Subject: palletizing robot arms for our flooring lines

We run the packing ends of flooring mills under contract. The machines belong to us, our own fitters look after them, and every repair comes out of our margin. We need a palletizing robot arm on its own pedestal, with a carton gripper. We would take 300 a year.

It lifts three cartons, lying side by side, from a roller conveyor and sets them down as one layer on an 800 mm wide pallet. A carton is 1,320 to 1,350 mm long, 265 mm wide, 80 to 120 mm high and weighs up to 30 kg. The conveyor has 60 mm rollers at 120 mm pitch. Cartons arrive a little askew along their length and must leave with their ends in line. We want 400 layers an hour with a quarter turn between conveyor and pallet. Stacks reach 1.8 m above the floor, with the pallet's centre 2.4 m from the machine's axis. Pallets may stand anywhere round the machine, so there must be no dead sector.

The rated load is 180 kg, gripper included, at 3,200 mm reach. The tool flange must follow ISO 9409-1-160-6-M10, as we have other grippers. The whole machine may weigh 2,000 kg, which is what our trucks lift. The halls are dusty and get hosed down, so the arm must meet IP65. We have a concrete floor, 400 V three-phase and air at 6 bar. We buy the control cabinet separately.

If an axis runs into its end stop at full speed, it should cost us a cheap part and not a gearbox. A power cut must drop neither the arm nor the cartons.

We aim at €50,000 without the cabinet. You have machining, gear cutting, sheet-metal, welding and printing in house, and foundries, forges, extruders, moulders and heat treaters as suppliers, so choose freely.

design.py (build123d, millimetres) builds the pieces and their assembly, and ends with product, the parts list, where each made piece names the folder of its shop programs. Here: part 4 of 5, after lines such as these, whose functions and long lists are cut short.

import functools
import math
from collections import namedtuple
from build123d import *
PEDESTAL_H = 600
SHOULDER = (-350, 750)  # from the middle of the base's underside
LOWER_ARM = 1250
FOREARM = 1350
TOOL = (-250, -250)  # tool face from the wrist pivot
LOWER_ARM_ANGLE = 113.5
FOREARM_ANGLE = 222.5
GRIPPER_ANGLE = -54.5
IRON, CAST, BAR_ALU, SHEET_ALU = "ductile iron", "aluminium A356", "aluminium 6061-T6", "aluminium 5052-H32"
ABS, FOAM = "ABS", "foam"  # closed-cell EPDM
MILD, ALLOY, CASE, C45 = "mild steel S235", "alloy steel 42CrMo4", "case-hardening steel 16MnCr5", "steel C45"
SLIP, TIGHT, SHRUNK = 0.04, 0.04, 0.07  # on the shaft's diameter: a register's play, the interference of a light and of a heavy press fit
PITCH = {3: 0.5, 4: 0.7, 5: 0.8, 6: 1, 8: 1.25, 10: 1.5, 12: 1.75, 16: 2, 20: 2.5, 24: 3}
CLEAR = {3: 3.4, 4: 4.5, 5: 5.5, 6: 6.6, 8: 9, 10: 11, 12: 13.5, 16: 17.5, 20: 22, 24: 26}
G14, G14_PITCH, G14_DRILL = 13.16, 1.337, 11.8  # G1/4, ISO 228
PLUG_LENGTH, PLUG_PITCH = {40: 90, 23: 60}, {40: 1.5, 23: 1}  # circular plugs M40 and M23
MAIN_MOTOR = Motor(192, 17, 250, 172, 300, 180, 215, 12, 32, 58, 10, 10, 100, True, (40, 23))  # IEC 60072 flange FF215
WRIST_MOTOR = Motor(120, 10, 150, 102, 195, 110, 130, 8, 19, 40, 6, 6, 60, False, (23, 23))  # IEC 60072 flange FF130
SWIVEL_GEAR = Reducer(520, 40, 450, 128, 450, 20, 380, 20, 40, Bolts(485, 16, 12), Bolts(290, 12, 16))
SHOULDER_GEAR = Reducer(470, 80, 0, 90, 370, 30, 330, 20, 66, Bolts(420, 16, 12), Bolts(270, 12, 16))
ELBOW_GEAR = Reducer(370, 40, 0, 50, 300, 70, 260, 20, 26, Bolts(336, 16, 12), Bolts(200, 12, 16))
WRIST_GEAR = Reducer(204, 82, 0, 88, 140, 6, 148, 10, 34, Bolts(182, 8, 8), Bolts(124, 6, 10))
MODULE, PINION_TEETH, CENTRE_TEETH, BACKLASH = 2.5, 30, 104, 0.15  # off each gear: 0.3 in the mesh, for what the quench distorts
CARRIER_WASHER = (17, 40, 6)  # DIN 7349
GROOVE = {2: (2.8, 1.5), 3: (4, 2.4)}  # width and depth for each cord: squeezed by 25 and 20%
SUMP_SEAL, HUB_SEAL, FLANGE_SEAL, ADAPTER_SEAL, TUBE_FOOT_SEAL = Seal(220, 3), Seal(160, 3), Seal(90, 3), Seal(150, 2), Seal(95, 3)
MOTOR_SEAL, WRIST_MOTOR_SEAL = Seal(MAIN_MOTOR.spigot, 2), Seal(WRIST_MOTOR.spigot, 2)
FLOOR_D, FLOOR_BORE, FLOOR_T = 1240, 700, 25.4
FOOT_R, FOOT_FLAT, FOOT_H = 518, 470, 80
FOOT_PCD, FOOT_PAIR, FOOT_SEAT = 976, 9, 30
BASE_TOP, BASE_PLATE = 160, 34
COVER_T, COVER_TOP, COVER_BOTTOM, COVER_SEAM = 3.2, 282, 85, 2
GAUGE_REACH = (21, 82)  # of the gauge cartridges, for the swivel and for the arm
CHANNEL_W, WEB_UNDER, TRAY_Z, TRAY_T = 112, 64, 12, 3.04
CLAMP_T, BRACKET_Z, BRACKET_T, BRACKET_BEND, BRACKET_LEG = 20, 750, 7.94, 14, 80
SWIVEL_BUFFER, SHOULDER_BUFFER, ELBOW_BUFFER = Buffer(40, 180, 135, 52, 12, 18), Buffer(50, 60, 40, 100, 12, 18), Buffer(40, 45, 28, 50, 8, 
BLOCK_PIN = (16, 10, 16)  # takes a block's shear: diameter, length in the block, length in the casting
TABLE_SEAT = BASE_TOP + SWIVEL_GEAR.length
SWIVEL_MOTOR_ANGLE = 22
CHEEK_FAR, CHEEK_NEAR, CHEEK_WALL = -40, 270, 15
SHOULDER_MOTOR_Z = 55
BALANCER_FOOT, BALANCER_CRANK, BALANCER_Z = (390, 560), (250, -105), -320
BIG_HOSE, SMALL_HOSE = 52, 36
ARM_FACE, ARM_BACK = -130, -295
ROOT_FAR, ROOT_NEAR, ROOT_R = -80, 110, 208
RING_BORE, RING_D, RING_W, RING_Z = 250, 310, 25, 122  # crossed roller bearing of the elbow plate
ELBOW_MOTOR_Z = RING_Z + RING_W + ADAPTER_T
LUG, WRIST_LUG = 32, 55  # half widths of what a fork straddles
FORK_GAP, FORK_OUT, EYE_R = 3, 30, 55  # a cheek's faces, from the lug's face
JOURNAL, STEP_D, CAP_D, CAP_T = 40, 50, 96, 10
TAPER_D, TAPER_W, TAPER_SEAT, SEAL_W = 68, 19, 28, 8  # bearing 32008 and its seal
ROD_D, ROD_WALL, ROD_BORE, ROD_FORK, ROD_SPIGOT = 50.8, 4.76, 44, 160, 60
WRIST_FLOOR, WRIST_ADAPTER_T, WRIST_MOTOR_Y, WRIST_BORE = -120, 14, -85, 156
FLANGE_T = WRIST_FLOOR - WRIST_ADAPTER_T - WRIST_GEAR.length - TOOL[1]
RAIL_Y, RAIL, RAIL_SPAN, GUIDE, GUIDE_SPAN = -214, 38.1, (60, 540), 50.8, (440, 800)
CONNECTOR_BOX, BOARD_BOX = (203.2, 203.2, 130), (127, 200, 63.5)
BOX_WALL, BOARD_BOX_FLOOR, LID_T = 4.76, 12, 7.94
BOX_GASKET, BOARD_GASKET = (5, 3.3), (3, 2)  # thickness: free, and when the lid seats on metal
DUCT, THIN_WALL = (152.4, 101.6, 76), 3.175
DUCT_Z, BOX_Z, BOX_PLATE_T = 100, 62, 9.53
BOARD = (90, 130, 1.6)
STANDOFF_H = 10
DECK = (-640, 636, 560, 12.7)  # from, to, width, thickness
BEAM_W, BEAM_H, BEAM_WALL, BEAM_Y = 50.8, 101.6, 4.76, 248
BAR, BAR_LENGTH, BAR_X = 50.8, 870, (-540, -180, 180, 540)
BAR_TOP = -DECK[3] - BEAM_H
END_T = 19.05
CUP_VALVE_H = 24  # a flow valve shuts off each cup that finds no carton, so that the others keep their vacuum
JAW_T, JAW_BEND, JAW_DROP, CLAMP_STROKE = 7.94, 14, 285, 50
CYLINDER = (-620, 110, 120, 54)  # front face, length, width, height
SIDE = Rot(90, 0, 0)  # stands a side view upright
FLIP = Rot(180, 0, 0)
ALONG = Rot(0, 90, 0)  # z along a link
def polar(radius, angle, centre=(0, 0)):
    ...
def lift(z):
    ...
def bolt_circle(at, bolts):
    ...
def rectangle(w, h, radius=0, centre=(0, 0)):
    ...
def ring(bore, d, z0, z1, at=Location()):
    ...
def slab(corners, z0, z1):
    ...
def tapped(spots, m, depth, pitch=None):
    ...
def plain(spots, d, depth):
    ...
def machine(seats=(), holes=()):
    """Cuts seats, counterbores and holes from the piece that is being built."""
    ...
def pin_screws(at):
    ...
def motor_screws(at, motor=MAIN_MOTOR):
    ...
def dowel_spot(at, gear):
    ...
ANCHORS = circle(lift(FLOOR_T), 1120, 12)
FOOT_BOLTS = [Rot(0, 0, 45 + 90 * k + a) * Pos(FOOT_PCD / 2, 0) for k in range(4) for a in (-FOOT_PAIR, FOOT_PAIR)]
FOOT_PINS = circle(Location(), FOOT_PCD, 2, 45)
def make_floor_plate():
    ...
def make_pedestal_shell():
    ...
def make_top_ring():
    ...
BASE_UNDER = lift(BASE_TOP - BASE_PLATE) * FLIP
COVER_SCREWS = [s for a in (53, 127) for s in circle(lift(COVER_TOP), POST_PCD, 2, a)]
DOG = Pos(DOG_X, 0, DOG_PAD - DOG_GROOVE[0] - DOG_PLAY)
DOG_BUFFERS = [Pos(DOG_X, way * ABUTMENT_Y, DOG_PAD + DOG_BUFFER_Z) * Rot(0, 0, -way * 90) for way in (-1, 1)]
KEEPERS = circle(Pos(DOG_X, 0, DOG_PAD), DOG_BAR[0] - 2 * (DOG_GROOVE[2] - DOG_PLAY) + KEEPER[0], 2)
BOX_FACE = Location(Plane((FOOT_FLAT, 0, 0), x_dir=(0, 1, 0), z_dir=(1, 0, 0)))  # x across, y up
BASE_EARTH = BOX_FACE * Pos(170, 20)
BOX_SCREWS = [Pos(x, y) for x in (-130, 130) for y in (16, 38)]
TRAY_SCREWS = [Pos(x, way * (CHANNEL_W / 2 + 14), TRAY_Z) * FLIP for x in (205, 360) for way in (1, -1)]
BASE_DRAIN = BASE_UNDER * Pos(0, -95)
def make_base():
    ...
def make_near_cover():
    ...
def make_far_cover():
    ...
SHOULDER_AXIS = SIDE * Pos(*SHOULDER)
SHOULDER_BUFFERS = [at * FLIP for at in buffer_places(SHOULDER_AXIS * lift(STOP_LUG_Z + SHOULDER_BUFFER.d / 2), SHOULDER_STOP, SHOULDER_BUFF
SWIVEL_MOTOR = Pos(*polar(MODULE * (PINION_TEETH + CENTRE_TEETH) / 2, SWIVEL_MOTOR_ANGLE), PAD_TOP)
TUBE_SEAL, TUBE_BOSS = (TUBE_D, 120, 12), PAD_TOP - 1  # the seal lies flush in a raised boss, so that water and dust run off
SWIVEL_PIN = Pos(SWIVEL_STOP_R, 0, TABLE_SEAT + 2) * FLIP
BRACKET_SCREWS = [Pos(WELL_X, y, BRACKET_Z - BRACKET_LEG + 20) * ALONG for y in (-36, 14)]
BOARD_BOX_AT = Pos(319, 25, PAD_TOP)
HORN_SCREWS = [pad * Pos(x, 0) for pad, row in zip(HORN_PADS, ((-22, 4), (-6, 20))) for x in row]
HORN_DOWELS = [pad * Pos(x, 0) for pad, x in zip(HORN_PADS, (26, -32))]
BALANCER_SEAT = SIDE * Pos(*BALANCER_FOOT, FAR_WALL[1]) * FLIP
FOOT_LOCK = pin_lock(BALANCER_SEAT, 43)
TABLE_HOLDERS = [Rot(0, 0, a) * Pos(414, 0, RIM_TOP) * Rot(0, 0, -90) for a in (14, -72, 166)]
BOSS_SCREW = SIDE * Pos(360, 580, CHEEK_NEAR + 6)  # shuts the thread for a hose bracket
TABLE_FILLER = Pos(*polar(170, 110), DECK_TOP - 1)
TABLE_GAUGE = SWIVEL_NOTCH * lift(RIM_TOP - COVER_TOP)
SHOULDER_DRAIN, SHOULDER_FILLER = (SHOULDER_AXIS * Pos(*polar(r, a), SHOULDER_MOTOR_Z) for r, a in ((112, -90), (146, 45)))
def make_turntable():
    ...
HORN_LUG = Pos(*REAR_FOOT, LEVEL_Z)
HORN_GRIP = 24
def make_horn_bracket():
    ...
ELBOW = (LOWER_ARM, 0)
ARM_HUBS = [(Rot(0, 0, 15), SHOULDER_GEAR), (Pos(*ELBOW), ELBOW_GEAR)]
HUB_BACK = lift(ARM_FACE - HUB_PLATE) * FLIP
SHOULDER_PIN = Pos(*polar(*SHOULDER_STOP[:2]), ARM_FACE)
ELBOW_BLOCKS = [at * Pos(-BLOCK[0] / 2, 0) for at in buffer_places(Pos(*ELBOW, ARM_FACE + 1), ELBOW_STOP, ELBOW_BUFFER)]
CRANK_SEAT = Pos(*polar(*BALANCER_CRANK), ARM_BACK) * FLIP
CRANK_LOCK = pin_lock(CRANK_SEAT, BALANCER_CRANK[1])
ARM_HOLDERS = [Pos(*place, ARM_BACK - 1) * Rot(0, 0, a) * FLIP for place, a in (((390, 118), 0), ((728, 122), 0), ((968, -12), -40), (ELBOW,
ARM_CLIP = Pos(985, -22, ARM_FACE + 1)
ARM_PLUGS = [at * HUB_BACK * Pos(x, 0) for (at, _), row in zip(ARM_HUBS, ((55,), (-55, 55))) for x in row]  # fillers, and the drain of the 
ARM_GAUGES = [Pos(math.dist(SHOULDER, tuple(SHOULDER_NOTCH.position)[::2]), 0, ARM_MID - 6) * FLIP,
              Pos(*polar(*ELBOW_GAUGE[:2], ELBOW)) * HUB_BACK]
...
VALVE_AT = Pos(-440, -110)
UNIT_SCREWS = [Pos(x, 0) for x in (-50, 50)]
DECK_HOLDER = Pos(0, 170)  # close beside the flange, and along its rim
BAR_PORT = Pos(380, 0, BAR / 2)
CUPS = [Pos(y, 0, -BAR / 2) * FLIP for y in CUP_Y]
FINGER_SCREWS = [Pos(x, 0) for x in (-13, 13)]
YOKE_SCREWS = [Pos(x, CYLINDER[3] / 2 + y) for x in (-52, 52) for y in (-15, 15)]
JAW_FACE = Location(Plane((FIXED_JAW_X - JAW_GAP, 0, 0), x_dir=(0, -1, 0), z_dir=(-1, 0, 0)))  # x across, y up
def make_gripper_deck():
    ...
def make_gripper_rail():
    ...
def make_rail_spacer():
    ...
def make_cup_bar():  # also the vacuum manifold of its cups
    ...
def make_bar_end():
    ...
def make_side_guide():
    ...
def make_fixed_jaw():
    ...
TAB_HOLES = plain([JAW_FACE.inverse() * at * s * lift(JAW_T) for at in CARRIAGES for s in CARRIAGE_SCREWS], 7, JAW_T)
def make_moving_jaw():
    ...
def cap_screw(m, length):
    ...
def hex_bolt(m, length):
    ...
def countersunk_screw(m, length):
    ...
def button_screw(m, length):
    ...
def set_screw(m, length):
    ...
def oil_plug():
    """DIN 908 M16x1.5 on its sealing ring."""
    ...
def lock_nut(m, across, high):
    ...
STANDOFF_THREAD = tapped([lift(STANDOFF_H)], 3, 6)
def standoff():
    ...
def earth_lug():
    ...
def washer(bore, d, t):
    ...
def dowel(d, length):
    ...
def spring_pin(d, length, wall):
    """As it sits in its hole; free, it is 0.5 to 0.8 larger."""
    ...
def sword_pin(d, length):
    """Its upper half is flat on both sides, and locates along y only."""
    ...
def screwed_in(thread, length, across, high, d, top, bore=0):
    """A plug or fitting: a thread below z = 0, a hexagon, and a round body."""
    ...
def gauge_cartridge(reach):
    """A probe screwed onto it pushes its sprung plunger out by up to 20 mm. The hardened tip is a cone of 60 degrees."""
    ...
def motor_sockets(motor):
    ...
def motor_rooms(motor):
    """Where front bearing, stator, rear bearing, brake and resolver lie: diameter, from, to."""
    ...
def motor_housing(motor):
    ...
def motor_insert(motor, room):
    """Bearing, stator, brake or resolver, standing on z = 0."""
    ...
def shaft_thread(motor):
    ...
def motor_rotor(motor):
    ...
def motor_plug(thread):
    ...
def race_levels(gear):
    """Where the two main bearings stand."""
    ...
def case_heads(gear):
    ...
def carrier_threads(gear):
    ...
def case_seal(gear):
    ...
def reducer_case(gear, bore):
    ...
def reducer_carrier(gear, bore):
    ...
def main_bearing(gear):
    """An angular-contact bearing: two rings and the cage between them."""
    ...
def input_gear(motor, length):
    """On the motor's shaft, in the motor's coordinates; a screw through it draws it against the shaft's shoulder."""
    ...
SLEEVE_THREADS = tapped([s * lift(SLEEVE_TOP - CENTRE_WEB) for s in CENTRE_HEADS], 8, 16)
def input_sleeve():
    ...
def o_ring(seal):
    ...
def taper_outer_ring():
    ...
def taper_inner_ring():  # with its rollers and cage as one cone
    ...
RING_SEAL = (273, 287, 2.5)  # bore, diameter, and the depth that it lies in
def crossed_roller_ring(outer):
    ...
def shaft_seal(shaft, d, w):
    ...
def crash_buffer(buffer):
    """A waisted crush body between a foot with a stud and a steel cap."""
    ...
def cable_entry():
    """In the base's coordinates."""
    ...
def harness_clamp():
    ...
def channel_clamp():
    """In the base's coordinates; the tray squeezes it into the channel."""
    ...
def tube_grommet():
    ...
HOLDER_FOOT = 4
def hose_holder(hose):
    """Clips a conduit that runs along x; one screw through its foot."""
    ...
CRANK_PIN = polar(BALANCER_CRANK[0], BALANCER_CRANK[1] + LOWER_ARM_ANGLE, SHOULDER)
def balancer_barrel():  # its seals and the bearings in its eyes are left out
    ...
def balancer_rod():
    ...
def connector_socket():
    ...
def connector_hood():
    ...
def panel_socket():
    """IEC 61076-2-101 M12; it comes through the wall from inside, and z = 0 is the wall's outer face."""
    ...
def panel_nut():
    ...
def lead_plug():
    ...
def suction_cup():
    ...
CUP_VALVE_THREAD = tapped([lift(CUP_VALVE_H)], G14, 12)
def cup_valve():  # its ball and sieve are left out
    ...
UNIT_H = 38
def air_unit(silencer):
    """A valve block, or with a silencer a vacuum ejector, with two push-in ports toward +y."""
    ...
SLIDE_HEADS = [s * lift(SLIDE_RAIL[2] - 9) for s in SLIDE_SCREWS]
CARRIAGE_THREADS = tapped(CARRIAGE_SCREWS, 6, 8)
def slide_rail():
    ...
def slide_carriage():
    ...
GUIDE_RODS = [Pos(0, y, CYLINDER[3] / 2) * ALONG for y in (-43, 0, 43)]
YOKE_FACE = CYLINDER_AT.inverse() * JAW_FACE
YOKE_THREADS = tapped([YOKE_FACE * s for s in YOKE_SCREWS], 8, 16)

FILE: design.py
def cylinder_body():
    _, length, width, high = CYLINDER
    with BuildPart() as body:
        Box(length, width, high, align=(Align.MIN, Align.CENTER, Align.MIN))
        chamfer(body.edges().filter_by(Axis.X), 3)
        add([ring(0, 16, 0, 80 if k == 1 else length, s) for k, s in enumerate(GUIDE_RODS)], mode=Mode.SUBTRACT)
        add(ring(0, 40, 80 - CLAMP_STROKE, 100, GUIDE_RODS[1]), mode=Mode.SUBTRACT)
        machine(holes=plain([s * lift(high) for s in CYLINDER_SCREWS], CLEAR[6], high))
    return body.part


def cylinder_yoke():
    with BuildPart() as yoke:
        add(YOKE_FACE * slab(rectangle(CYLINDER[2] - 2, CYLINDER[3] - 10, 3, (0, CYLINDER[3] / 2)), -16, 0))
        add([ring(0, 15.9, YOKE_FACE.position.X + 16, 100, s) for s in GUIDE_RODS])
        add(ring(0, 39.9, 80, 100, GUIDE_RODS[1]))
        machine(holes=YOKE_THREADS)
    return yoke.part


# ================================================================ assembly
def copies(name, *numbers):
    return [f"{name}-{k}" for k in numbers or (1,)]


def run(name, first, last):
    return copies(name, *range(first, last + 1))


def share(name, each, *sets):
    """The copies of a piece that belong to these sets, at so many a set."""
    return [c for k in sets for c in run(name, each * (k - 1) + 1, each * k)]


def point(at):
    return [round(v, 3) for v in at.position]


def normal(at):
    return [round(v, 6) for v in Plane(at).z_dir]


def threads(holes):
    return [{"male": False, "d": h.tap[0], "pitch": h.tap[1], "from": point(h.spot), "to": point(h.spot * lift(-h.tap[2]))} for h in holes]


def stud(d, pitch, length):
    return [{"male": True, "d": d, "pitch": pitch, "from": [0, 0, 0], "to": [0, 0, -length]}]


if __name__ == "__main__":
    foot = lift(PEDESTAL_H)
    view = foot * SIDE
    arm = view * Pos(*SHOULDER) * Rot(0, 0, LOWER_ARM_ANGLE)
    plate = view * Pos(*polar(LOWER_ARM, LOWER_ARM_ANGLE, SHOULDER))
    fore = plate * Rot(0, 0, FOREARM_ANGLE)
    wrist = plate * Pos(*polar(FOREARM, FOREARM_ANGLE))
    link = view * HORN_LUG * Rot(0, 0, LOWER_ARM_ANGLE)
    rod = plate * PLATE_LUGS[1] * Rot(0, 0, FOREARM_ANGLE)
    rod_end = rod * Pos(FOREARM, 0) * Rot(0, 0, 180)
    tool = wrist * FLANGE_AXIS * lift(TOOL[1]) * Rot(0, 0, GRIPPER_ANGLE)
    balancer = view * Pos(*BALANCER_FOOT, BALANCER_Z) * Rot(0, 0, math.degrees(math.atan2(CRANK_PIN[1] - BALANCER_FOOT[1], CRANK_PIN[0] - BALANCER_FOOT[0])))
    balancer_pins = [foot * BALANCER_SEAT, arm * CRANK_SEAT]

    swivel_gear = foot * lift(TABLE_SEAT)
    shoulder_gear, shoulder_carrier = foot * SHOULDER_AXIS * lift(CHEEK_FAR), arm * ARM_HUBS[0][0] * lift(CHEEK_FAR)
    elbow_gear, elbow_carrier = fore * lift(ROOT_FAR), arm * Pos(*ELBOW, ROOT_FAR)
    wrist_gear = wrist * FLANGE_AXIS * lift(WRIST_FLOOR - WRIST_ADAPTER_T)

    wrist_carrier = wrist_gear * Rot(0, 0, GRIPPER_ANGLE)
    carriers = [(swivel_gear, SWIVEL_GEAR), (shoulder_carrier, SHOULDER_GEAR), (elbow_carrier, ELBOW_GEAR), (wrist_carrier, WRIST_GEAR)]
    sleeve = swivel_gear * Rot(0, 0, SWIVEL_MOTOR_ANGLE)
    adapter = fore * lift(RING_Z + RING_W)
    motors = [foot * SWIVEL_MOTOR * Rot(0, 0, 90), foot * SHOULDER_AXIS * lift(SHOULDER_MOTOR_Z), fore * lift(ELBOW_MOTOR_Z) * Rot(0, 0, 90)]
    rotors = [foot * SWIVEL_MOTOR * Rot(0, 0, SWIVEL_MOTOR_ANGLE + 180 / PINION_TEETH), *motors[1:]]
    wrist_motor = wrist_gear * lift(WRIST_MOTOR_Z)
    plugs = [*(at * s for at in motors for s in motor_sockets(MAIN_MOTOR)), *(wrist_motor * s for s in motor_sockets(WRIST_MOTOR))]
    shoulder_input, elbow_input, wrist_input = 138, 218, 88  # lengths of the input gears

    pivots = [(link, LUG), (link * LINK_EYES[1], LUG), (rod, LUG), (rod_end, LUG), (wrist, WRIST_LUG)]
    lug_faces = [at * turn * lift(lug) for at, lug in pivots for turn in (Location(), FLIP)]
    caps = [at * FLIP * lift(lug - BEARING_BACK) for at, lug in pivots]
    blocks = [*(arm * p for p in ELBOW_BLOCKS), plate * LEVEL_BLOCK]
    buffer_feet = {"Swivel": [foot * at * ALONG for at in DOG_BUFFERS], "Shoulder": [foot * at * ALONG for at in SHOULDER_BUFFERS]}
    upper_clamp = foot * lift(BRACKET_Z + BRACKET_T / 2)
    rail = fore * RAIL_AT
    big_holders = [*(foot * s for s in TABLE_HOLDERS), *(arm * s for s in ARM_HOLDERS[:2])]
    small_holders = [arm * ARM_HOLDERS[2], arm * ARM_CLIP, *(fore * s for s in FOREARM_HOLDERS), wrist * WRIST_HOLDER, tool * DECK_HOLDER,
                     arm * ARM_HOLDERS[3], rail * RAIL_CLAMP]
    box, board_box = foot * BOX_AT, foot * BOARD_BOX_AT
    box_lid, board_lid = box * lift(CONNECTOR_BOX[2]), board_box * lift(BOARD_BOX[2])
    box_rim, board = box_lid * lift(-BOX_GASKET[1]), board_box * BOARD_AT * lift(STANDOFF_H)
    panel = [board_box * s for s in PANEL_SOCKETS]
    earths = [foot * BASE_EARTH, box_lid * PLATE_EARTH]
    oil_plugs = [*(foot * s for s in (BASE_DRAIN, TABLE_FILLER, SHOULDER_DRAIN)), *(arm * s for s in ARM_PLUGS), tool * FLANGE_DRAIN.spot,
                 foot * SHOULDER_FILLER]
    carrier_screws = [*bolt_circle(foot * BASE_UNDER, SWIVEL_GEAR.carrier_bolts),
                      *(s for at, gear in ARM_HUBS for s in bolt_circle(arm * at * HUB_BACK, gear.carrier_bolts))]
    bars = [tool * Pos(x, 0, BAR_TOP - BAR / 2) * Rot(0, 0, 90) for x in BAR_X]
    bar_ends = [bar * Rot(0, 0, a) * Pos(0, -BAR_LENGTH / 2) * SIDE for bar in bars for a in (-90, 90)]

    def each(piece, places):
        return [at * piece for at in places]

    def sealed(seal, faces):
        return each(o_ring(seal), [at * lift(seal.cord / 2 - GROOVE[seal.cord][1]) for at in faces])

    def inside(motor, room, places):
        return each(motor_insert(motor, room), [at * lift(motor_rooms(motor)[room][1]) for at in places])

    def races(gear, at):
        return each(main_bearing(gear), [at * lift(z) for z in race_levels(gear)])

    assembly = Compound(children=[
        make_floor_plate(),  # Floor plate-1
        lift(FLOOR_T) * make_pedestal_shell(),  # Pedestal shell-1
        foot * make_top_ring(),  # Top ring-1
        *each(lathe_piece([(0, -70), (10, -70), (10, 0), (0, 0)]), [s * lift(70 - FLOOR_T) for s in ANCHORS]),  # Anchor stud
        *each(washer(21, 37, 3), ANCHORS),  # Anchor washer
        *each(lock_nut(20, 30, 18), [s * lift(3) for s in ANCHORS]),  # Anchor nut
        foot * FOOT_PINS[0] * lift(-24) * dowel(20, 50),  # Base pin-1
        foot * FOOT_PINS[1] * lift(-24) * sword_pin(20, 50),  # Sword pin-1
        foot * make_base(),  # Base-1
        *each(washer(25, 44, 4), [foot * s * lift(FOOT_SEAT) for s in FOOT_BOLTS]),  # Base washer
        *each(hex_bolt(24, 70), [foot * s * lift(FOOT_SEAT + 4) for s in FOOT_BOLTS]),  # Base bolt
        foot * make_near_cover(),  # Near cover-1
        foot * make_far_cover(),  # Far cover-1
        *each(washer(6.4, 18, 1.6), [foot * s * lift(COVER_T) for s in COVER_SCREWS]),  # Cover washer
        *each(button_screw(6, 16), [foot * s * lift(COVER_T + 1.6) for s in COVER_SCREWS]),  # Cover screw
        foot * make_cable_tube(),  # Cable tube-1
        foot * lift(TUBE_GROOVE_Z) * o_ring(TUBE_FOOT_SEAL),  # Tube O-ring-1
        *each(tube_grommet(), [foot * lift(TUBE_SPAN[0]), foot * lift(TUBE_SPAN[1]) * FLIP]),  # Tube grommet
        foot * channel_clamp(),  # Channel clamp-1
        upper_clamp * harness_clamp(),  # Harness clamp-1
        foot * lift(TRAY_Z - TRAY_T) * make_harness_tray(),  # Harness tray-1
        *each(button_screw(6, 16), [foot * s * lift(TRAY_T) for s in TRAY_SCREWS]),  # Tray screw, thread lock
        *sealed(SUMP_SEAL, [foot * lift(BASE_TOP)]),  # Sump O-ring
        foot * DOG * make_swivel_dog(),  # Swivel dog-1
        *each(make_dog_keeper(), [foot * at for at in KEEPERS]),  # Dog keeper
        *each(cap_screw(10, 40), [foot * at * s for at in KEEPERS for s in KEEPER_HEADS]),  # Keeper screw
        *each(crash_buffer(SWIVEL_BUFFER), buffer_feet["Swivel"]),  # Swivel buffer
        foot * BOX_FACE * make_box_flange(),  # Box flange-1
        foot * Pos(FOOT_FLAT + BOX_PLATE_T, 0, DUCT_Z) * make_box_duct(),  # Box duct-1
        box * make_box_back(),  # Box back-1
        box * Rot(0, -90, 0) * make_connector_box(),  # Connector box-1
        box_rim * make_box_rim(),  # Box rim-1
        box_rim * make_box_gasket(),  # Box gasket-1
        foot * cable_entry(),  # Cable entry-1
        *each(cap_screw(8, 20), [foot * BOX_FACE * s * lift(BOX_PLATE_T) for s in BOX_SCREWS]),  # Box screw
        box_lid * make_connector_plate(),  # Connector plate-1
        *each(connector_socket(), [box_lid * s for s in SOCKETS]),  # Connector socket
        *each(connector_hood(), [box_lid * s for s in SOCKETS]),  # Connector hood
        *each(cap_screw(4, 12), [box_lid * at * s * lift(5) for at in SOCKETS for s in SOCKET_SCREWS]),  # Socket screw
        *each(cap_screw(5, 20), [at * s * lift(LID_T) for at, spots in ((box_lid, RIM_SCREWS), (board_lid, BOARD_LID_SCREWS)) for s in spots]),  # Lid screw
        box_lid * AIR_INLET * screwed_in(16, 22, 19, 6, 15, 18, 8),  # Air inlet-1
        *each(earth_lug(), earths),  # Earth lug
        *each(washer(8.4, 16, 1.6), [at * lift(2) for at in earths]),  # Earth washer
        *each(cap_screw(8, 12), [at * lift(3.6) for at in earths]),  # Earth screw, thread lock

        swivel_gear * reducer_case(SWIVEL_GEAR, INPUT_D + 0.06),  # Swivel reducer case-1
        swivel_gear * reducer_carrier(SWIVEL_GEAR, HOLLOW + 14.1),  # Swivel reducer carrier-1
        *races(SWIVEL_GEAR, swivel_gear),  # Swivel main bearing
        sleeve * input_sleeve(),  # Swivel reducer input-1
        *sealed(case_seal(SWIVEL_GEAR), [swivel_gear]),  # Swivel O-ring
        *each(cap_screw(12, 60), [swivel_gear * s for s in case_heads(SWIVEL_GEAR)]),  # Swivel case screw
        *each(cap_screw(16, 65), [s * lift(CARRIER_WASHER[2]) for s in carrier_screws]),  # Carrier screw
        *each(washer(*CARRIER_WASHER), carrier_screws),  # Carrier washer
        sleeve * lift(SLEEVE_TOP) * make_centre_gear(),  # Centre gear-1
        *each(cap_screw(8, 35), [sleeve * lift(SLEEVE_TOP) * s for s in CENTRE_HEADS]),  # Centre gear screw
        rotors[0] * make_swivel_pinion(),  # Swivel pinion-1
        rotors[0] * lift(PINION_Z[0]) * FLIP * washer(11, 44, 4),  # Pinion washer-1
        rotors[0] * lift(PINION_Z[0] - 4) * FLIP * cap_screw(10, 25),  # Pinion screw, thread lock-1
        foot * make_turntable(),  # Turntable-1
        foot * lift(TUBE_BOSS - TUBE_SEAL[2]) * shaft_seal(*TUBE_SEAL),  # Tube seal-1
        foot * make_harness_bracket(),  # Harness bracket-1
        *each(cap_screw(10, 25), [foot * s * lift(BRACKET_T) for s in BRACKET_SCREWS]),  # Bracket screw
        foot * BOSS_SCREW * cap_screw(8, 12),  # Boss screw-1
        *each(crash_buffer(SHOULDER_BUFFER), buffer_feet["Shoulder"]),  # Shoulder buffer
        view * make_horn_bracket(),  # Horn bracket-1
        *each(cap_screw(12, 45), [view * s * lift(HORN_GRIP) for s in HORN_SCREWS]),  # Horn screw
        board_box * make_board_box(),  # Board box-1
        *each(cap_screw(6, 16), [board_box * s for s in BOARD_BOX_HEADS]),  # Board box screw
        *each(standoff(), [board * s * lift(-STANDOFF_H) for s in STANDOFFS]),  # Standoff
        board * make_resolver_board(),  # Resolver board-1
        *each(cap_screw(3, 6), [board * s * lift(BOARD[2]) for s in STANDOFFS]),  # Board screw
        board_lid * lift(-BOARD_GASKET[1]) * make_board_box_gasket(),  # Board box gasket-1
        board_lid * make_board_box_lid(),  # Board box lid-1
        *each(panel_socket(), panel[:4]),  # Resolver socket
        panel[4] * panel_socket(),  # Data socket-1
        *each(panel_nut(), panel),  # Socket nut
        *each(lead_plug(), [at * lift(PANEL_NOSE) for at in panel[:4]]),  # Resolver lead plug
        panel[4] * lift(PANEL_NOSE) * lead_plug(),  # Data lead plug-1

        *each(motor_housing(MAIN_MOTOR), motors),  # Motor housing
        *inside(MAIN_MOTOR, 0, motors),  # Motor front bearing
        *inside(MAIN_MOTOR, 1, motors),  # Motor stator
        *inside(MAIN_MOTOR, 2, motors),  # Motor rear bearing
        *inside(MAIN_MOTOR, 3, motors),  # Motor brake
        *inside(MAIN_MOTOR, 4, motors),  # Motor resolver
        *each(motor_rotor(MAIN_MOTOR), rotors),  # Motor rotor
        *sealed(MOTOR_SEAL, motors),  # Motor O-ring
        *each(cap_screw(12, 35), [s for at in motors for s in motor_screws(at * lift(MAIN_MOTOR.plate))]),  # Motor screw
        *each(motor_plug(MAIN_MOTOR.plugs[0]), plugs[:6:2]),  # Power plug
        plugs[6] * motor_plug(WRIST_MOTOR.plugs[0]),  # Wrist power plug-1
        *each(motor_plug(MAIN_MOTOR.plugs[1]), plugs[1::2]),  # Resolver plug

        shoulder_gear * reducer_case(SHOULDER_GEAR, 54),  # Shoulder reducer case-1
        shoulder_carrier * reducer_carrier(SHOULDER_GEAR, 38),  # Shoulder reducer carrier-1
        *races(SHOULDER_GEAR, shoulder_gear),  # Shoulder main bearing
        motors[1] * input_gear(MAIN_MOTOR, shoulder_input),  # Shoulder input gear-1
        motors[1] * lift(-shoulder_input) * FLIP * cap_screw(10, 100),  # Shoulder input screw, thread lock-1
        *sealed(case_seal(SHOULDER_GEAR), [shoulder_gear]),  # Shoulder O-ring
        *each(cap_screw(12, 90), [shoulder_gear * s for s in case_heads(SHOULDER_GEAR)]),  # Shoulder case screw
        arm * make_lower_arm(),  # Lower arm-1
        *sealed(HUB_SEAL, [arm * at * lift(ARM_FACE) for at, _ in ARM_HUBS]),  # Hub O-ring
        balancer * balancer_barrel(),  # Balancer barrel-1
        balancer * balancer_rod(),  # Balancer rod-1
        *each(make_balancer_pin(), balancer_pins),  # Balancer pin
        arm * CRANK_LOCK * lift(-3) * set_screw(10, 30),  # Crank set screw, thread lock-1
        foot * FOOT_LOCK * lift(-3) * set_screw(10, 30),  # Foot set screw, thread lock-1
        *each(washer(22, 72, 6), [at * lift(PIN_END) for at in balancer_pins]),  # Balancer washer
        *each(hex_bolt(20, 30), [at * lift(PIN_END + 6) for at in balancer_pins]),  # Balancer bolt, thread lock

        elbow_gear * reducer_case(ELBOW_GEAR, 54),  # Elbow reducer case-1
        elbow_carrier * reducer_carrier(ELBOW_GEAR, 38),  # Elbow reducer carrier-1
        *races(ELBOW_GEAR, elbow_gear),  # Elbow main bearing
        motors[2] * input_gear(MAIN_MOTOR, elbow_input),  # Elbow input gear-1
        motors[2] * lift(-elbow_input) * FLIP * cap_screw(10, 180),  # Elbow input screw, thread lock-1
        *sealed(case_seal(ELBOW_GEAR), [elbow_gear]),  # Elbow O-ring
        *each(cap_screw(12, 50), [elbow_gear * s for s in case_heads(ELBOW_GEAR)]),  # Elbow case screw
        fore * make_forearm_shell(),  # Forearm shell-1
        fore * make_root_fitting(),  # Root fitting-1
        *each(spring_pin(*ROOT_PIN), [fore * s * FLIP for s in ROOT_PINS]),  # Root pin
        fore * WRIST_PIVOT * make_tip_fitting(),  # Tip fitting-1
        adapter * make_elbow_adapter(),  # Elbow adapter-1
        *sealed(ADAPTER_SEAL, [adapter]),  # Adapter O-ring
        *each(cap_screw(8, 30), [adapter * s for s in ADAPTER_HEADS]),  # Adapter screw
        rail * make_hose_rail(),  # Hose rail-1
        rail * lift(-RAIL / 2 - THIN_WALL) * make_hose_guide(),  # Hose guide-1
        *each(cap_screw(8, 16), [rail * s for s in (*RAIL_HEADS, *GUIDE_HEADS)]),  # Rail screw, thread lock
        *each(lock_nut(8, 13, 6.8), [*(rail * s * lift(-2 * THIN_WALL) * FLIP for s in GUIDE_HEADS), rail * RAIL_CLAMP * lift(-THIN_WALL) * FLIP]),  # Rail nut

        plate * make_elbow_plate(),  # Elbow plate-1
        plate * lift(RING_Z) * crossed_roller_ring(True),  # Plate bearing outer ring-1
        plate * lift(RING_Z) * crossed_roller_ring(False),  # Plate bearing inner ring-1
        *each(washer(*RING_SEAL[:2], 2), [plate * lift(RING_Z + RING_W / 2) * turn * lift(RING_W / 2 - RING_SEAL[2]) for turn in (Location(), FLIP)]),  # Plate bearing seal
        plate * GREASE_NIPPLE * screwed_in(6, 5.5, 7, 3, 6.5, 10, 2),  # Grease nipple-1
        plate * lift(RING_Z) * make_bearing_retainer(),  # Bearing retainer-1
        *each(countersunk_screw(6, 16), [plate * lift(RING_Z) * s for s in RETAINER_HEADS]),  # Retainer screw
        link * make_rear_link(),  # Rear link-1
        *each(make_rod_fork(), [rod, rod_end]),  # Rod fork
        rod * ALONG * lift(ROD_FORK) * make_top_rod(),  # Top rod-1
        *each(make_pivot_pin(), [at for at, _ in pivots[:4]]),  # Pivot pin
        wrist * make_wrist_shaft(),  # Wrist shaft-1
        *each(cap_screw(6, 16), [s for at, lug in pivots for s in pin_screws(at * lift(lug + FORK_OUT + 4))]),  # Pin screw, thread lock
        *each(make_pivot_cap(), caps),  # Pivot cap
        *each(washer(20, 28, 2), [at * lift(TAIL_L) for at in caps]),  # Preload shim
        *each(cap_screw(12, 30), [at * lift(CAP_SCREW_Z) for at in caps]),  # Preload screw, thread lock
        *each(taper_outer_ring(), [at * lift(-TAPER_SEAT) for at in lug_faces]),  # Pivot bearing outer ring
        *each(taper_inner_ring(), [at * lift(-TAPER_SEAT) for at in lug_faces]),  # Pivot bearing inner ring
        *each(shaft_seal(STEP_D - SLIP, TAPER_D, SEAL_W), [at * lift(-SEAL_W) for at in lug_faces]),  # Pivot seal

        wrist * make_wrist_housing(),  # Wrist housing-1
        wrist_gear * make_wrist_adapter(),  # Wrist adapter-1
        wrist_gear * reducer_case(WRIST_GEAR, 40),  # Wrist reducer case-1
        wrist_carrier * reducer_carrier(WRIST_GEAR, 25),  # Wrist reducer carrier-1
        *races(WRIST_GEAR, wrist_gear),  # Wrist main bearing
        wrist_motor * input_gear(WRIST_MOTOR, wrist_input),  # Wrist input gear-1
        wrist_motor * lift(-wrist_input) * FLIP * cap_screw(6, 60),  # Wrist input screw, thread lock-1
        *sealed(case_seal(WRIST_GEAR), [wrist_gear]),  # Wrist O-ring
        *each(cap_screw(8, 65), [wrist_gear * s for s in case_heads(WRIST_GEAR)]),  # Wrist case screw
        wrist_motor * motor_housing(WRIST_MOTOR),  # Wrist motor housing-1
        *inside(WRIST_MOTOR, 0, [wrist_motor]),  # Wrist motor front bearing
        *inside(WRIST_MOTOR, 1, [wrist_motor]),  # Wrist motor stator
        *inside(WRIST_MOTOR, 2, [wrist_motor]),  # Wrist motor rear bearing
        *inside(WRIST_MOTOR, 3, [wrist_motor]),  # Wrist motor brake
        *inside(WRIST_MOTOR, 4, [wrist_motor]),  # Wrist motor resolver
        wrist_motor * motor_rotor(WRIST_MOTOR),  # Wrist motor rotor-1
        *sealed(WRIST_MOTOR_SEAL, [wrist_motor]),  # Wrist motor O-ring
        *each(cap_screw(8, 25), motor_screws(wrist_motor * lift(WRIST_MOTOR.plate), WRIST_MOTOR)),  # Wrist motor screw
        tool * make_tool_flange(),  # Tool flange-1
        *sealed(FLANGE_SEAL, [tool * lift(FLANGE_T)]),  # Flange O-ring
        *each(cap_screw(10, 35), [tool * s for s in FLANGE_HEADS]),  # Flange screw

        *each(dowel(10, 20), [*(dowel_spot(at, gear) * lift(-gear.length - 10) for at, gear in carriers), tool * TOOL_DOWEL * lift(-11), *(view * s * lift(-10) for s in HORN_DOWELS)]),  # Dowel
        *each(make_buffer_block(), blocks),  # Buffer block
        *each(dowel(BLOCK_PIN[0], sum(BLOCK_PIN[1:])), [at * lift(-BLOCK_PIN[2]) for at in blocks]),  # Block pin
        *each(crash_buffer(ELBOW_BUFFER), [at * BUFFER_AT for at in blocks]),  # Stop buffer
        *each(cap_screw(10, 55), [at * s for at in blocks for s in BLOCK_HEADS]),  # Block screw
        *each(make_stop_bolt(), [foot * SWIVEL_PIN, arm * SHOULDER_PIN]),  # Stop bolt
        fore * ELBOW_PIN * make_stop_pin(),  # Stop pin-1
        fore * ELBOW_PIN * lift(PIN_GRIP) * cap_screw(16, 65),  # Stop pin screw-1
        *each(oil_plug(), oil_plugs),  # Oil plug
        wrist_gear * WRIST_FILLER * set_screw(8, 8),  # Wrist oil plug-1
        fore * ROOT_DRAIN * lift(-1) * set_screw(DRAIN_M, DRAIN_PLUG),  # Elbow oil plug-1
        foot * TABLE_GAUGE * gauge_cartridge(GAUGE_REACH[0]),  # Swivel gauge cartridge-1
        *each(gauge_cartridge(GAUGE_REACH[1]), [arm * s for s in ARM_GAUGES]),  # Arm gauge cartridge
        *each(hose_holder(BIG_HOSE), big_holders),  # Large hose holder
        *each(hose_holder(SMALL_HOSE), small_holders),  # Small hose holder
        *each(cap_screw(8, 16), [at * lift(HOLDER_FOOT) for at in (*big_holders, *small_holders)]),  # Holder screw, thread lock

        tool * make_centring_ring(),  # Centring ring-1
        tool * make_gripper_deck(),  # Gripper deck-1
        *each(cap_screw(10, 30), [tool * s * lift(DECK[3]) for s in TOOL_SCREWS]),  # Tool screw
        *each(make_gripper_rail(), [tool * Pos(0, y, BAR_TOP + BEAM_H / 2) for y in (-BEAM_Y, BEAM_Y)]),  # Gripper rail
        *each(make_rail_spacer(), [tool * s * lift(BAR_TOP) for s in DECK_BOLTS]),  # Rail spacer
        *each(cap_screw(10, 130), [tool * s for s in DECK_BOLTS]),  # Deck screw
        *each(lock_nut(10, 16, 8.4), [tool * s * lift(BAR_TOP) * FLIP for s in DECK_BOLTS]),  # Deck nut
        *each(make_cup_bar(), bars),  # Cup bar
        *each(make_bar_end(), bar_ends),  # Bar end
        *each(make_side_guide(), [at * lift(END_T) for at in bar_ends]),  # Side guide
        *each(cap_screw(6, 16), [at * s * lift(END_T + JAW_T) for at in bar_ends for s in FINGER_SCREWS]),  # Guide screw, thread lock
        *each(cup_valve(), [bar * s for bar in bars for s in CUPS]),  # Cup valve
        *each(suction_cup(), [bar * s * lift(CUP_VALVE_H) for bar in bars for s in CUPS]),  # Suction cup
        *each(screwed_in(G14, 7, 16, 5.5, 13.8, 21, 8), [bar * BAR_PORT for bar in bars]),  # Push-in fitting
        *each(air_unit(True), [tool * at for at in EJECTORS]),  # Vacuum ejector
        tool * VALVE_AT * air_unit(False),  # Valve block-1
        *each(cap_screw(6, 50), [tool * at * s * lift(UNIT_H) for at in (*EJECTORS, VALVE_AT) for s in UNIT_SCREWS]),  # Valve screw
        tool * make_fixed_jaw(),  # Fixed jaw-1
        tool * JAW_FACE * make_moving_jaw(),  # Moving jaw-1
        *each(cap_screw(8, 20), [tool * s * lift(JAW_T) for s in (*JAW_SCREWS, *(JAW_FACE * s for s in YOKE_SCREWS))]),  # Clamp screw, thread lock
        tool * CYLINDER_AT * cylinder_body(),  # Clamp cylinder-1
        tool * CYLINDER_AT * cylinder_yoke(),  # Clamp cylinder yoke-1
        *each(cap_screw(6, 65), [tool * CYLINDER_AT * s * lift(CYLINDER[3]) for s in CYLINDER_SCREWS]),  # Cylinder screw
        *each(slide_rail(), [tool * at for at in SLIDES]),  # Slide rail
        *each(slide_carriage(), [tool * at for at in CARRIAGES]),  # Slide carriage
        *each(cap_screw(6, 25), [tool * at * s for at in SLIDES for s in SLIDE_HEADS]),  # Slide screw
        *each(washer(6.4, 12, 1.6), [tool * JAW_FACE * h.spot for h in TAB_HOLES]),  # Carriage washer
        *each(cap_screw(6, 16), [tool * JAW_FACE * h.spot * lift(1.6) for h in TAB_HOLES]),  # Carriage screw, thread lock
    ])

    # ------------------------------------------------------------ pieces
    BLUE, BLACK, CARBON, GREY = "#3a7dc6 paint", "black paint", "#3b3c42 paint", "#8d897d paint"

    made = {
        (MILD, BLUE): ["Floor plate", "Pedestal shell", "Top ring"],
        (IRON, BLUE): ["Base", "Turntable"],
        (CAST, BLUE): ["Horn bracket", "Lower arm", "Elbow plate", "Rear link", "Rod fork", "Wrist housing"],
        (CAST, CARBON): ["Forearm shell", "Root fitting"],
        (BAR_ALU, CARBON): ["Top rod"],
        (BAR_ALU, BLUE): ["Gripper rail", "Cup bar", "Bar end", "Wrist adapter"],
        (BAR_ALU, BLACK): ["Hose rail", "Elbow adapter", "Connector plate", "Board box", "Board box lid"],
        (BAR_ALU, "anodised aluminium"): ["Tip fitting", "Hose guide", "Gripper deck", "Centring ring", "Rail spacer"],
        (ABS, "black plastic"): ["Near cover", "Far cover"],
        (FOAM, "black rubber"): ["Box gasket", "Board box gasket"],
        (SHEET_ALU, GREY): ["Side guide", "Fixed jaw", "Moving jaw"],
        (SHEET_ALU, BLACK): ["Harness bracket"],
        (MILD, BLACK): ["Box flange", "Box duct", "Box back", "Connector box", "Box rim", "Buffer block"],
        (MILD, "zinc steel"): ["Bearing retainer", "Harness tray", "Dog keeper"],
        (C45, "blackened steel"): ["Cable tube"],
        (ALLOY, BLUE): ["Pivot pin", "Wrist shaft"],
        (C45, BLUE): ["Pivot cap", "Tool flange"],
        (ALLOY, "blackened steel"): ["Stop pin", "Stop bolt", "Swivel dog", "Balancer pin"],
        (CASE, "ground steel"): ["Swivel pinion", "Centre gear"],
        ("FR4", "green plastic"): ["Resolver board"],
    }
    seals = {"Swivel": case_seal(SWIVEL_GEAR), "Shoulder": case_seal(SHOULDER_GEAR), "Elbow": case_seal(ELBOW_GEAR), "Wrist": case_seal(WRIST_GEAR),
             "Sump": SUMP_SEAL, "Hub": HUB_SEAL, "Flange": FLANGE_SEAL, "Adapter": ADAPTER_SEAL, "Motor": MOTOR_SEAL, "Wrist motor": WRIST_MOTOR_SEAL,
             "Tube": TUBE_FOOT_SEAL}
    standard = {
        "ROD M20x70": ["Anchor stud"], "ISO2338 20x50": ["Base pin"], "ISO2338 16x26": ["Block pin"],
        "ISO2338 10x20": ["Dowel"],
        "ISO7089 M6": ["Carriage washer"], "ISO7089 M8": ["Earth washer"], "ISO7089 M20": ["Anchor washer"],
        "ISO7089 M24": ["Base washer"],
        "ISO7040 M8": ["Rail nut"], "ISO7040 M10": ["Deck nut"], "ISO7040 M20": ["Anchor nut"],
        "ISO4017 M24x70": ["Base bolt"], "ISO4017 M20x30": ["Balancer bolt, thread lock"],
        "ISO4026 M10x30": ["Crank set screw, thread lock", "Foot set screw, thread lock"],
        "ISO10642 M6x16": ["Retainer screw"], "ISO7380 M6x16": ["Cover screw", "Tray screw, thread lock"],
        "ISO4762 M3x6": ["Board screw"], "ISO4762 M4x12": ["Socket screw"], "ISO4762 M5x20": ["Lid screw"],
        "ISO4762 M6x16": ["Board box screw", "Pin screw, thread lock", "Guide screw, thread lock", "Carriage screw, thread lock"],
        "ISO4762 M6x25": ["Slide screw"], "ISO4762 M6x50": ["Valve screw"], "ISO4762 M6x60": ["Wrist input screw, thread lock"],
        "ISO4762 M6x65": ["Cylinder screw"],
        "ISO4762 M8x12": ["Earth screw, thread lock", "Boss screw"], "ISO4762 M8x16": ["Holder screw, thread lock", "Rail screw, thread lock"],
        "ISO4762 M8x20": ["Box screw", "Clamp screw, thread lock"],
        "ISO4762 M8x25": ["Wrist motor screw"], "ISO4762 M8x30": ["Adapter screw"], "ISO4762 M8x35": ["Centre gear screw"],
        "ISO4762 M8x65": ["Wrist case screw"],
        "ISO4762 M10x25": ["Pinion screw, thread lock", "Bracket screw"], "ISO4762 M10x30": ["Tool screw"], "ISO4762 M10x35": ["Flange screw"],
        "ISO4762 M10x40": ["Keeper screw"], "ISO4762 M10x55": ["Block screw"],
        "ISO4762 M10x100": ["Shoulder input screw, thread lock"], "ISO4762 M10x130": ["Deck screw"], "ISO4762 M10x180": ["Elbow input screw, thread lock"],
        "ISO4762 M12x30": ["Preload screw, thread lock"], "ISO4762 M12x35": ["Motor screw"], "ISO4762 M12x45": ["Horn screw"],
        "ISO4762 M12x50": ["Elbow case screw"],
        "ISO4762 M12x60": ["Swivel case screw"], "ISO4762 M12x90": ["Shoulder case screw"],
        "ISO4762 M16x65 12.9": ["Carrier screw", "Stop pin screw"],
        **{"ORING {}x{}".format(*seal): [f"{place} O-ring"] for place, seal in seals.items()},
    }

    def unit(name, material, finish, grams, **more):
        return {"bought": name, "material": material, "finish": finish, "grams": grams, **more}

    def servomotor(prefix, motor, name, kilos):
        sockets = [{"male": True, "d": d, "pitch": PLUG_PITCH[d], "from": point(s), "to": point(s * lift(12))}
                   for d, s in zip(motor.plugs, motor_sockets(motor))]
        return {f"{prefix} housing": unit(name, "aluminium", BLACK, 230 * kilos, threads=sockets), f"{prefix} stator": unit(name, "electrical steel and copper",
                "copper", 380 * kilos),
                f"{prefix} rotor": unit(name, "steel and magnets", "steel", 260 * kilos, threads=threads(shaft_thread(motor))),
                f"{prefix} brake": unit(name, "steel", "blackened steel", 104 * kilos),
                f"{prefix} resolver": unit(name, "electrical steel and copper", "brass", 6 * kilos),
                **{f"{prefix} {end} bearing": unit(name, "bearing steel", "ground steel", 10 * kilos) for end in ("front", "rear")}}

    def reducer(axis, gear, name, kilos, finish, driven, grams, **more):
        return {f"{axis} reducer case": unit(name, "steel", finish, 390 * kilos), f"{axis} reducer carrier": unit(name, "steel", "steel", 540 * kilos,
                threads=threads(carrier_threads(gear))),
                f"{axis} main bearing": unit(name, "bearing steel", "ground steel", 25 * kilos),
                f"{axis} {driven}": unit(name, "steel", "ground steel", grams, **more)}

    taper = "taper roller bearing 32008, 40 x 68 x 19"
    crossed = "crossed roller bearing 250 x 310 x 25, sealed on both sides, split outer ring with grease groove, 150 kN"
    gas = "gas-over-oil balancer cylinder with bearings in its eyes, pulling 22 kN, stroke 330"
    guided = "guided air cylinder 40 x 50, with piston switches, 630 N pulling at 6 bar"
    profile = "profile rail and carriage 25, standard, 150 long, 26.5 kN"
    leads = (("Resolver", "8 poles A-coded, 30 V 2 A"), ("Data", "4 poles A-coded, 60 V 4 A"))
    heavy = "heavy-duty connector size 24 B, keyed, modular insert, motor contacts 690 V 70 A, with hood and latch"
    pieces = {
        **{name: {"folder": name.lower().replace(" ", "_"), "material": material, "finish": finish} for (material, finish), names in made.items()
           for name in names},
        **{name: {"bought": size} for size, names in standard.items() for name in names},
        **servomotor("Motor", MAIN_MOTOR,
                     "AC servomotor 400 V 5.5 kW, 36 N m at standstill, peak 100 N m, 3000 rpm, with 24 V brake 80 N m, resolver, thermistor and shaft seal", 30),
        **servomotor("Wrist motor", WRIST_MOTOR,
                     "AC servomotor 400 V 2.5 kW, 9 N m at standstill, peak 27 N m, 3000 rpm, with 24 V brake 12 N m, resolver, thermistor and shaft seal", 8),
        **reducer("Swivel", SWIVEL_GEAR, "hollow cycloidal reducer 49:1, 4900 N m, tilting moment 34000 N m", 120, "steel", "reducer input", 2800,
                  threads=threads(SLEEVE_THREADS)),
        **reducer("Shoulder", SHOULDER_GEAR, "cycloidal reducer 190:1, 7000 N m, tilting moment 15000 N m", 105, "#55575a paint", "input gear", 1100),
        **reducer("Elbow", ELBOW_GEAR, "cycloidal reducer 190:1, 4400 N m, tilting moment 8800 N m", 62, "#55575a paint", "input gear", 1650),
        **reducer("Wrist", WRIST_GEAR, "cycloidal reducer 60:1, 600 N m, tilting moment 2000 N m", 16, BLUE, "input gear", 380),
        "Pivot bearing outer ring": unit(taper, "bearing steel 100Cr6", "ground steel", 89),
        "Pivot bearing inner ring": unit(taper, "bearing steel 100Cr6", "ground steel", 181),
        "Plate bearing outer ring": unit(crossed, "bearing steel", "ground steel", 2866),
        "Plate bearing inner ring": unit(crossed, "bearing steel", "ground steel", 2134),
        "Plate bearing seal": unit(crossed, "rubber NBR", "black rubber", 16),
        "Grease nipple": unit("grease nipple DIN 71412 A M6", "steel", "zinc steel", 3, threads=stud(6, 1, 5.5)),
        "Pivot seal": unit("rotary shaft seal 50 x 68 x 8, type AS, nbr", "rubber NBR", "black rubber", 22),
        "Tube seal": unit("rotary shaft seal 100 x 120 x 12, type AS, nbr", "rubber NBR", "black rubber", 65),
        "Balancer barrel": unit(gas, "steel", BLACK, 21000),
        "Balancer rod": unit(gas, "steel", "chrome", 4400),
        "Balancer washer": unit("large washer ISO 7094 M20, 22 x 72 x 6", "steel", "zinc steel", 174),
        "Carrier washer": unit("heavy washer DIN 7349 M16, 17 x 40 x 6, hardened 300 HV", "steel", "blackened steel", 48),
        "Sword pin": unit("flat-sided locating pin 20 x 50, shank r6, hardened and ground", "steel", "ground steel", 90),
        "Root pin": unit("slotted spring pin ISO 8752 16 x 40, heavy duty, 171 kN", "spring steel", "blackened steel", 36),
        "Pinion washer": unit("shaft end washer 11 x 44 x 4", "steel", "blackened steel", 45),
        **{f"{place} buffer": unit(f"one-shot crash buffer {b.d} x {b.h} M{b.m} with steel cap, stroke {b.stroke} at {b.kn} kN, {b.stroke * b.kn} J",
                                   "aluminium crush body", BLACK, grams, threads=stud(b.m, PITCH[b.m], b.stud))
           for place, b, grams in (("Swivel", SWIVEL_BUFFER, 340), ("Shoulder", SHOULDER_BUFFER, 300), ("Stop", ELBOW_BUFFER, 150))},
        "Oil plug": unit("screw plug DIN908 M16x1.5, steel, hexagon socket 8, on a copper ring", "steel", "zinc steel", 24, threads=stud(16, 1.5, 10.5)),
        "Wrist oil plug": unit("taper screw plug DIN906 M8x1, steel, hexagon socket 4", "steel", "blackened steel", 2.5, threads=stud(8, 1, 8)),
        "Elbow oil plug": unit("taper screw plug DIN906 M12x1.5, steel, hexagon socket 6", "steel", "blackened steel", 7,
                               threads=stud(DRAIN_M, DRAIN_PITCH, DRAIN_PLUG)),
        **{f"{place} gauge cartridge": unit(f"zeroing gauge cartridge M8 with pointed plunger and cap, reach {reach}", "steel", "zinc steel", grams,
                                            threads=stud(8, 1.25, 12))
           for place, reach, grams in zip(("Swivel", "Arm"), GAUGE_REACH, (19, 32))},
        "Preload shim": unit("shim rings DIN 988 20 x 28, 2 mm in all, chosen to fit", "steel", "steel", 5),
        "Cover washer": unit("large washer ISO 7093 M6, 6.4 x 18 x 1.6", "steel", "blackened steel", 2.8),
        "Standoff": unit("male-female hexagon standoff M3 x 10 + 6, 5.5 across flats, brass", "brass", "brass", 2.2,
                         threads=stud(3, 0.5, 6) + threads(STANDOFF_THREAD)),
        "Earth lug": unit("bare ring terminal 16 mm2, M8", "copper, tinned", "tin", 4.5),
        "Large hose holder": unit("conduit holder 52 mm with steel bush", "PA6", "black plastic", 45),
        "Small hose holder": unit("conduit holder 36 mm with steel bush", "PA6", "black plastic", 35),
        "Harness clamp": unit("split cable clamp insert 89 mm, seven ways", "rubber NBR", "black rubber", 130),
        "Channel clamp": unit("split cable clamp block 114 x 52, seven ways", "rubber NBR", "black rubber", 130),
        "Tube grommet": unit("edge grommet for an 89 mm bore", "rubber NBR", "black rubber", 40),
        "Cable entry": unit("split cable entry grommet 146 x 95, seven ways, IP65", "rubber NBR", "black rubber", 330),
        "Air inlet": unit("bulkhead push-in union M16x1.5 for 8 mm tube, with sealing ring", "brass", "nickel", 48, threads=stud(16, 1.5, 22)),
        **{f"{kind} socket": unit(f"screened panel socket M12, {poles}, rear mounted M16x1.5 with O-ring, IP67, 150 mm pigtail with JST XH plug", "brass",
                                  "nickel", 24, threads=[{"male": True, "d": 16, "pitch": 1.5, "from": [0, 0, -2], "to": [0, 0, PANEL_NOSE]},
                                                         *threads(tapped([lift(PANEL_NOSE)], 12, 9, 1))]) for kind, poles in leads},
        **{f"{kind} lead plug": unit(f"screened circular plug M12, {poles}, keyed, moulded on its lead, IP67", "zinc", "nickel", 26, threads=stud(12, 1, 7))
           for kind, poles in leads},
        "Socket nut": unit("EMC lock nut M16x1.5 with cutting teeth, 19 across flats", "brass", "nickel", 4, threads=threads(tapped([lift(4)], 16, 4, 1.5))),
        "Connector socket": unit(heavy, "aluminium", "#55575a paint", 320),
        "Connector hood": unit(heavy, "aluminium", "#55575a paint", 480),
        **{f"{kind} plug": unit(f"circular plug M{d}, keyed, {poles}", "zinc", "nickel", grams,
                                threads=[{"male": False, "d": d, "pitch": PLUG_PITCH[d], "from": [0, 0, 0], "to": [0, 0, 12]}])
           for kind, d, poles, grams in (("Power", 40, "6 poles, 630 V 70 A", 380), ("Wrist power", 23, "6 poles, 630 V 30 A", 110),
                                         ("Resolver", 23, "12 poles, 160 V 7 A", 110))},
        "Cup valve": unit("vacuum flow valve G1/4 for a suction cup, ball seat", "aluminium", "aluminium", 16,
                          threads=stud(G14, G14_PITCH, 9) + threads(CUP_VALVE_THREAD)),
        "Suction cup": unit("carton suction cup 80 mm with bellows, G1/4, 170 N", "silicone rubber on a brass spigot", "dark grey rubber", 67,
                            threads=stud(G14, G14_PITCH, 9.5)),
        "Push-in fitting": unit("push-in fitting G1/4 for 8 mm tube", "brass", "nickel", 22, threads=stud(G14, G14_PITCH, 7)),
        "Vacuum ejector": unit("multi-stage vacuum ejector with 24 V supply valve (open without power), non-return valve, 24 V blow-off valve "
                               "200 l/min on the cups' side of it (shut without power), vacuum switch and silencer", "aluminium", BLACK, 850),
        "Valve block": unit("pneumatic solenoid valve 5/2, G1/4, 24 V DC, on a manifold with pressure switch", "aluminium", "aluminium", 700),
        "Slide rail": unit(profile, "bearing steel", "ground steel", 480),
        "Slide carriage": unit(profile, "bearing steel", "ground steel", 510, threads=threads(CARRIAGE_THREADS)),
        "Clamp cylinder": unit(guided, "aluminium", BLUE, 1500),
        "Clamp cylinder yoke": unit(guided, "steel", "steel", 1200, threads=threads(YOKE_THREADS)),
    }

    # ------------------------------------------------------------ bodies
    def motor_fixed(k, prefix="Motor"):
        return [f"{prefix} {part}-{k}" for part in ("housing", "front bearing", "stator", "rear bearing", "brake", "resolver")]

    def case_of(axis):
        return [f"{axis} reducer case-1", *run(f"{axis} main bearing", 1, 2)]

    def in_lug(*sets):
        return [*share("Pivot bearing outer ring", 2, *sets), *share("Pivot seal", 2, *sets)]

    def pin_of(k):
        return "Wrist shaft-1" if k == 5 else f"Pivot pin-{k}"

    def in_fork(*sets):
        return [*map(pin_of, sets), *share("Pivot bearing inner ring", 2, *sets), *share("Pin screw, thread lock", 4, *sets), *copies("Pivot cap", *sets),
                *copies("Preload shim", *sets), *copies("Preload screw, thread lock", *sets)]

    def ones(*names):
        return [f"{name}-1" for name in names]

    panel_sockets, lead_plugs = ([*run(f"Resolver {name}", 1, 4), f"Data {name}-1"] for name in ("socket", "lead plug"))
    bodies = {
        "base": ones("Base"),
        "swivel dog": ones("Swivel dog"),
        "turntable": [*ones("Turntable", "Tube seal", "Horn bracket", "Board box", "Resolver board", "Board box gasket", "Board box lid", "Swivel O-ring",
                            "Shoulder O-ring", "Balancer pin", "Balancer washer", "Balancer bolt, thread lock",
                            "Foot set screw, thread lock", "Stop bolt", "Swivel gauge cartridge", "Harness bracket", "Boss screw"),
                      "Harness clamp-1", *run("Bracket screw", 1, 2), *run("Motor O-ring", 1, 2), *case_of("Swivel"), *case_of("Shoulder"),
                      *run("Swivel case screw", 1, 16), *run("Shoulder case screw", 1, 16),
                      *motor_fixed(1), *motor_fixed(2), *run("Motor screw", 1, 8), *run("Power plug", 1, 2), *run("Resolver plug", 1, 2),
                      *run("Horn screw", 1, 4), *run("Dowel", 6, 7), *in_lug(1), *run("Shoulder buffer", 1, 2),
                      *run("Board box screw", 1, 2), *run("Standoff", 1, 4), *run("Board screw", 1, 4), *run("Lid screw", 9, 12),
                      *panel_sockets, *run("Socket nut", 1, 5), *lead_plugs,
                      *copies("Oil plug", 2, 3, 8),
                      *run("Large hose holder", 1, 3), *run("Holder screw, thread lock", 1, 3)],
        "centre gear": [*ones("Centre gear", "Swivel reducer input"), *run("Centre gear screw", 1, 6)],
        "swivel rotor": ones("Motor rotor", "Swivel pinion", "Pinion washer", "Pinion screw, thread lock"),
        "shoulder rotor": ["Motor rotor-2", *ones("Shoulder input gear", "Shoulder input screw, thread lock")],
        "lower arm": [*ones("Lower arm", "Shoulder reducer carrier", "Elbow reducer carrier"), *run("Carrier screw", 13, 36), *run("Dowel", 2, 3),
                      *run("Buffer block", 1, 2), *run("Block pin", 1, 2), *run("Stop buffer", 1, 2), *run("Block screw", 1, 4),
                      *run("Oil plug", 4, 6), *run("Arm gauge cartridge", 1, 2),
                      *run("Carrier washer", 13, 36), *run("Hub O-ring", 1, 2), "Crank set screw, thread lock-1",
                      "Balancer pin-2", "Balancer washer-2", "Balancer bolt, thread lock-2", "Stop bolt-2", *run("Large hose holder", 4, 5),
                      *copies("Small hose holder", 1, 2, 7), *copies("Holder screw, thread lock", 4, 5, 6, 7, 12)],
        "balancer barrel": ones("Balancer barrel"),
        "balancer rod": ones("Balancer rod"),
        "forearm": [*ones("Forearm shell", "Root fitting", "Tip fitting", "Elbow adapter", "Elbow O-ring", "Adapter O-ring", "Plate bearing inner ring",
                          "Hose rail", "Hose guide", "Elbow oil plug"), *case_of("Elbow"), *run("Elbow case screw", 1, 16),
                    *run("Adapter screw", 1, 8), *motor_fixed(3), "Motor O-ring-3", *run("Motor screw", 9, 12), "Power plug-3", "Resolver plug-3",
                    *run("Rail screw, thread lock", 1, 4), *run("Rail nut", 1, 3), *in_lug(5), *run("Root pin", 1, 4),
                    "Stop pin-1", "Stop pin screw-1", *copies("Small hose holder", 3, 4, 8), *copies("Holder screw, thread lock", 8, 9, 13)],
        "elbow rotor": ["Motor rotor-3", *ones("Elbow input gear", "Elbow input screw, thread lock")],
        "elbow plate": [*ones("Elbow plate", "Plate bearing outer ring", "Bearing retainer", "Grease nipple"), *run("Plate bearing seal", 1, 2),
                        *run("Retainer screw", 1, 8), *in_lug(2, 3), "Buffer block-3", "Block pin-3", "Stop buffer-3", *run("Block screw", 5, 6)],
        "rear link": ["Rear link-1", *in_fork(1, 2)],
        "top rod": ["Top rod-1", *run("Rod fork", 1, 2), *in_fork(3, 4)],
        "wrist": [*ones("Wrist housing", "Wrist adapter", "Wrist O-ring", "Wrist motor O-ring", "Wrist oil plug"), *case_of("Wrist"),
                  *run("Wrist case screw", 1, 8), *motor_fixed(1, "Wrist motor"), *run("Wrist motor screw", 1, 4),
                  "Wrist power plug-1", "Resolver plug-4", *in_lug(4), *in_fork(5), "Small hose holder-5", "Holder screw, thread lock-10"],
        "wrist rotor": ones("Wrist motor rotor", "Wrist input gear", "Wrist input screw, thread lock"),
        "gripper": [*ones("Tool flange", "Flange O-ring", "Wrist reducer carrier", "Centring ring", "Gripper deck", "Valve block", "Fixed jaw",
                          "Clamp cylinder"), *run("Flange screw", 1, 6), *run("Dowel", 4, 5), *run("Tool screw", 1, 6),
                    *run("Gripper rail", 1, 2), *run("Rail spacer", 1, 8), *run("Deck screw", 1, 8), *run("Deck nut", 1, 8), *run("Cup bar", 1, 4),
                    *run("Bar end", 1, 8), *run("Side guide", 1, 8), *run("Guide screw, thread lock", 1, 16),
                    *run("Cup valve", 1, 24), *run("Suction cup", 1, 24), *run("Push-in fitting", 1, 4), *run("Vacuum ejector", 1, 2), *run("Valve screw", 1, 6),
                    *run("Clamp screw, thread lock", 1, 3), *run("Cylinder screw", 1, 4),
                    *run("Slide rail", 1, 2), *run("Slide screw", 1, 6), "Oil plug-7", "Small hose holder-6", "Holder screw, thread lock-11"],
        "moving jaw": [*ones("Moving jaw", "Clamp cylinder yoke"), *run("Clamp screw, thread lock", 4, 7), *run("Slide carriage", 1, 2),
                       *run("Carriage washer", 1, 8), *run("Carriage screw, thread lock", 1, 8)],
    }

    lugs = ones("Horn bracket", "Elbow plate", "Elbow plate", "Wrist housing", "Tip fitting")
    dowelled = ones("Base", "Lower arm", "Lower arm", "Tool flange", "Gripper deck", "Turntable", "Turntable")
    joins = [
        # MIG fillet welds
        ["Pedestal shell-1", "Floor plate-1", "weld"], ["Top ring-1", "Pedestal shell-1", "weld"], ["Box duct-1", "Box flange-1", "weld"],
        ["Box back-1", "Box duct-1", "weld"], ["Connector box-1", "Box back-1", "weld"], ["Box rim-1", "Connector box-1", "weld"],
        *([bar, beam, "weld"] for bar in run("Cup bar", 1, 4) for beam in run("Gripper rail", 1, 2)),
        *([end, f"Cup bar-{k}", "weld"] for k in range(1, 5) for end in share("Bar end", 2, k)),
        # Epoxy, cured in a jig that sets the pivots' distance
        ["Root fitting-1", "Forearm shell-1", "glue"], ["Tip fitting-1", "Forearm shell-1", "glue"],
        *([fork, "Top rod-1", "glue"] for fork in run("Rod fork", 1, 2)),
        ["Cable tube-1", "Base-1", "press"], *([grommet, "Cable tube-1", "press"] for grommet in run("Tube grommet", 1, 2)),
        ["Tube seal-1", "Turntable-1", "press"], ["Harness clamp-1", "Harness bracket-1", "press"],
        *([f"{name}-{k}", host, "press"] for name in ("Balancer pin", "Stop bolt") for k, host in enumerate(ones("Turntable", "Lower arm"), 1)),
        # Dowels are m6 in reamed holes, a light drive fit
        *([pin, "Top ring-1", "press"] for pin in ones("Base pin", "Sword pin")), *([f"Dowel-{k}", host, "press"] for k, host in enumerate(dowelled, 1)),
        *([pin, "Lower arm-1", "press"] for pin in run("Block pin", 1, 2)), *([pin, "Root fitting-1", "press"] for pin in run("Root pin", 1, 4)),
        ["Block pin-3", "Elbow plate-1", "press"], ["Cable entry-1", "Box duct-1", "press"],
        *([part, lug, "press"] for k, lug in enumerate(lugs, 1) for part in in_lug(k)),
    ]
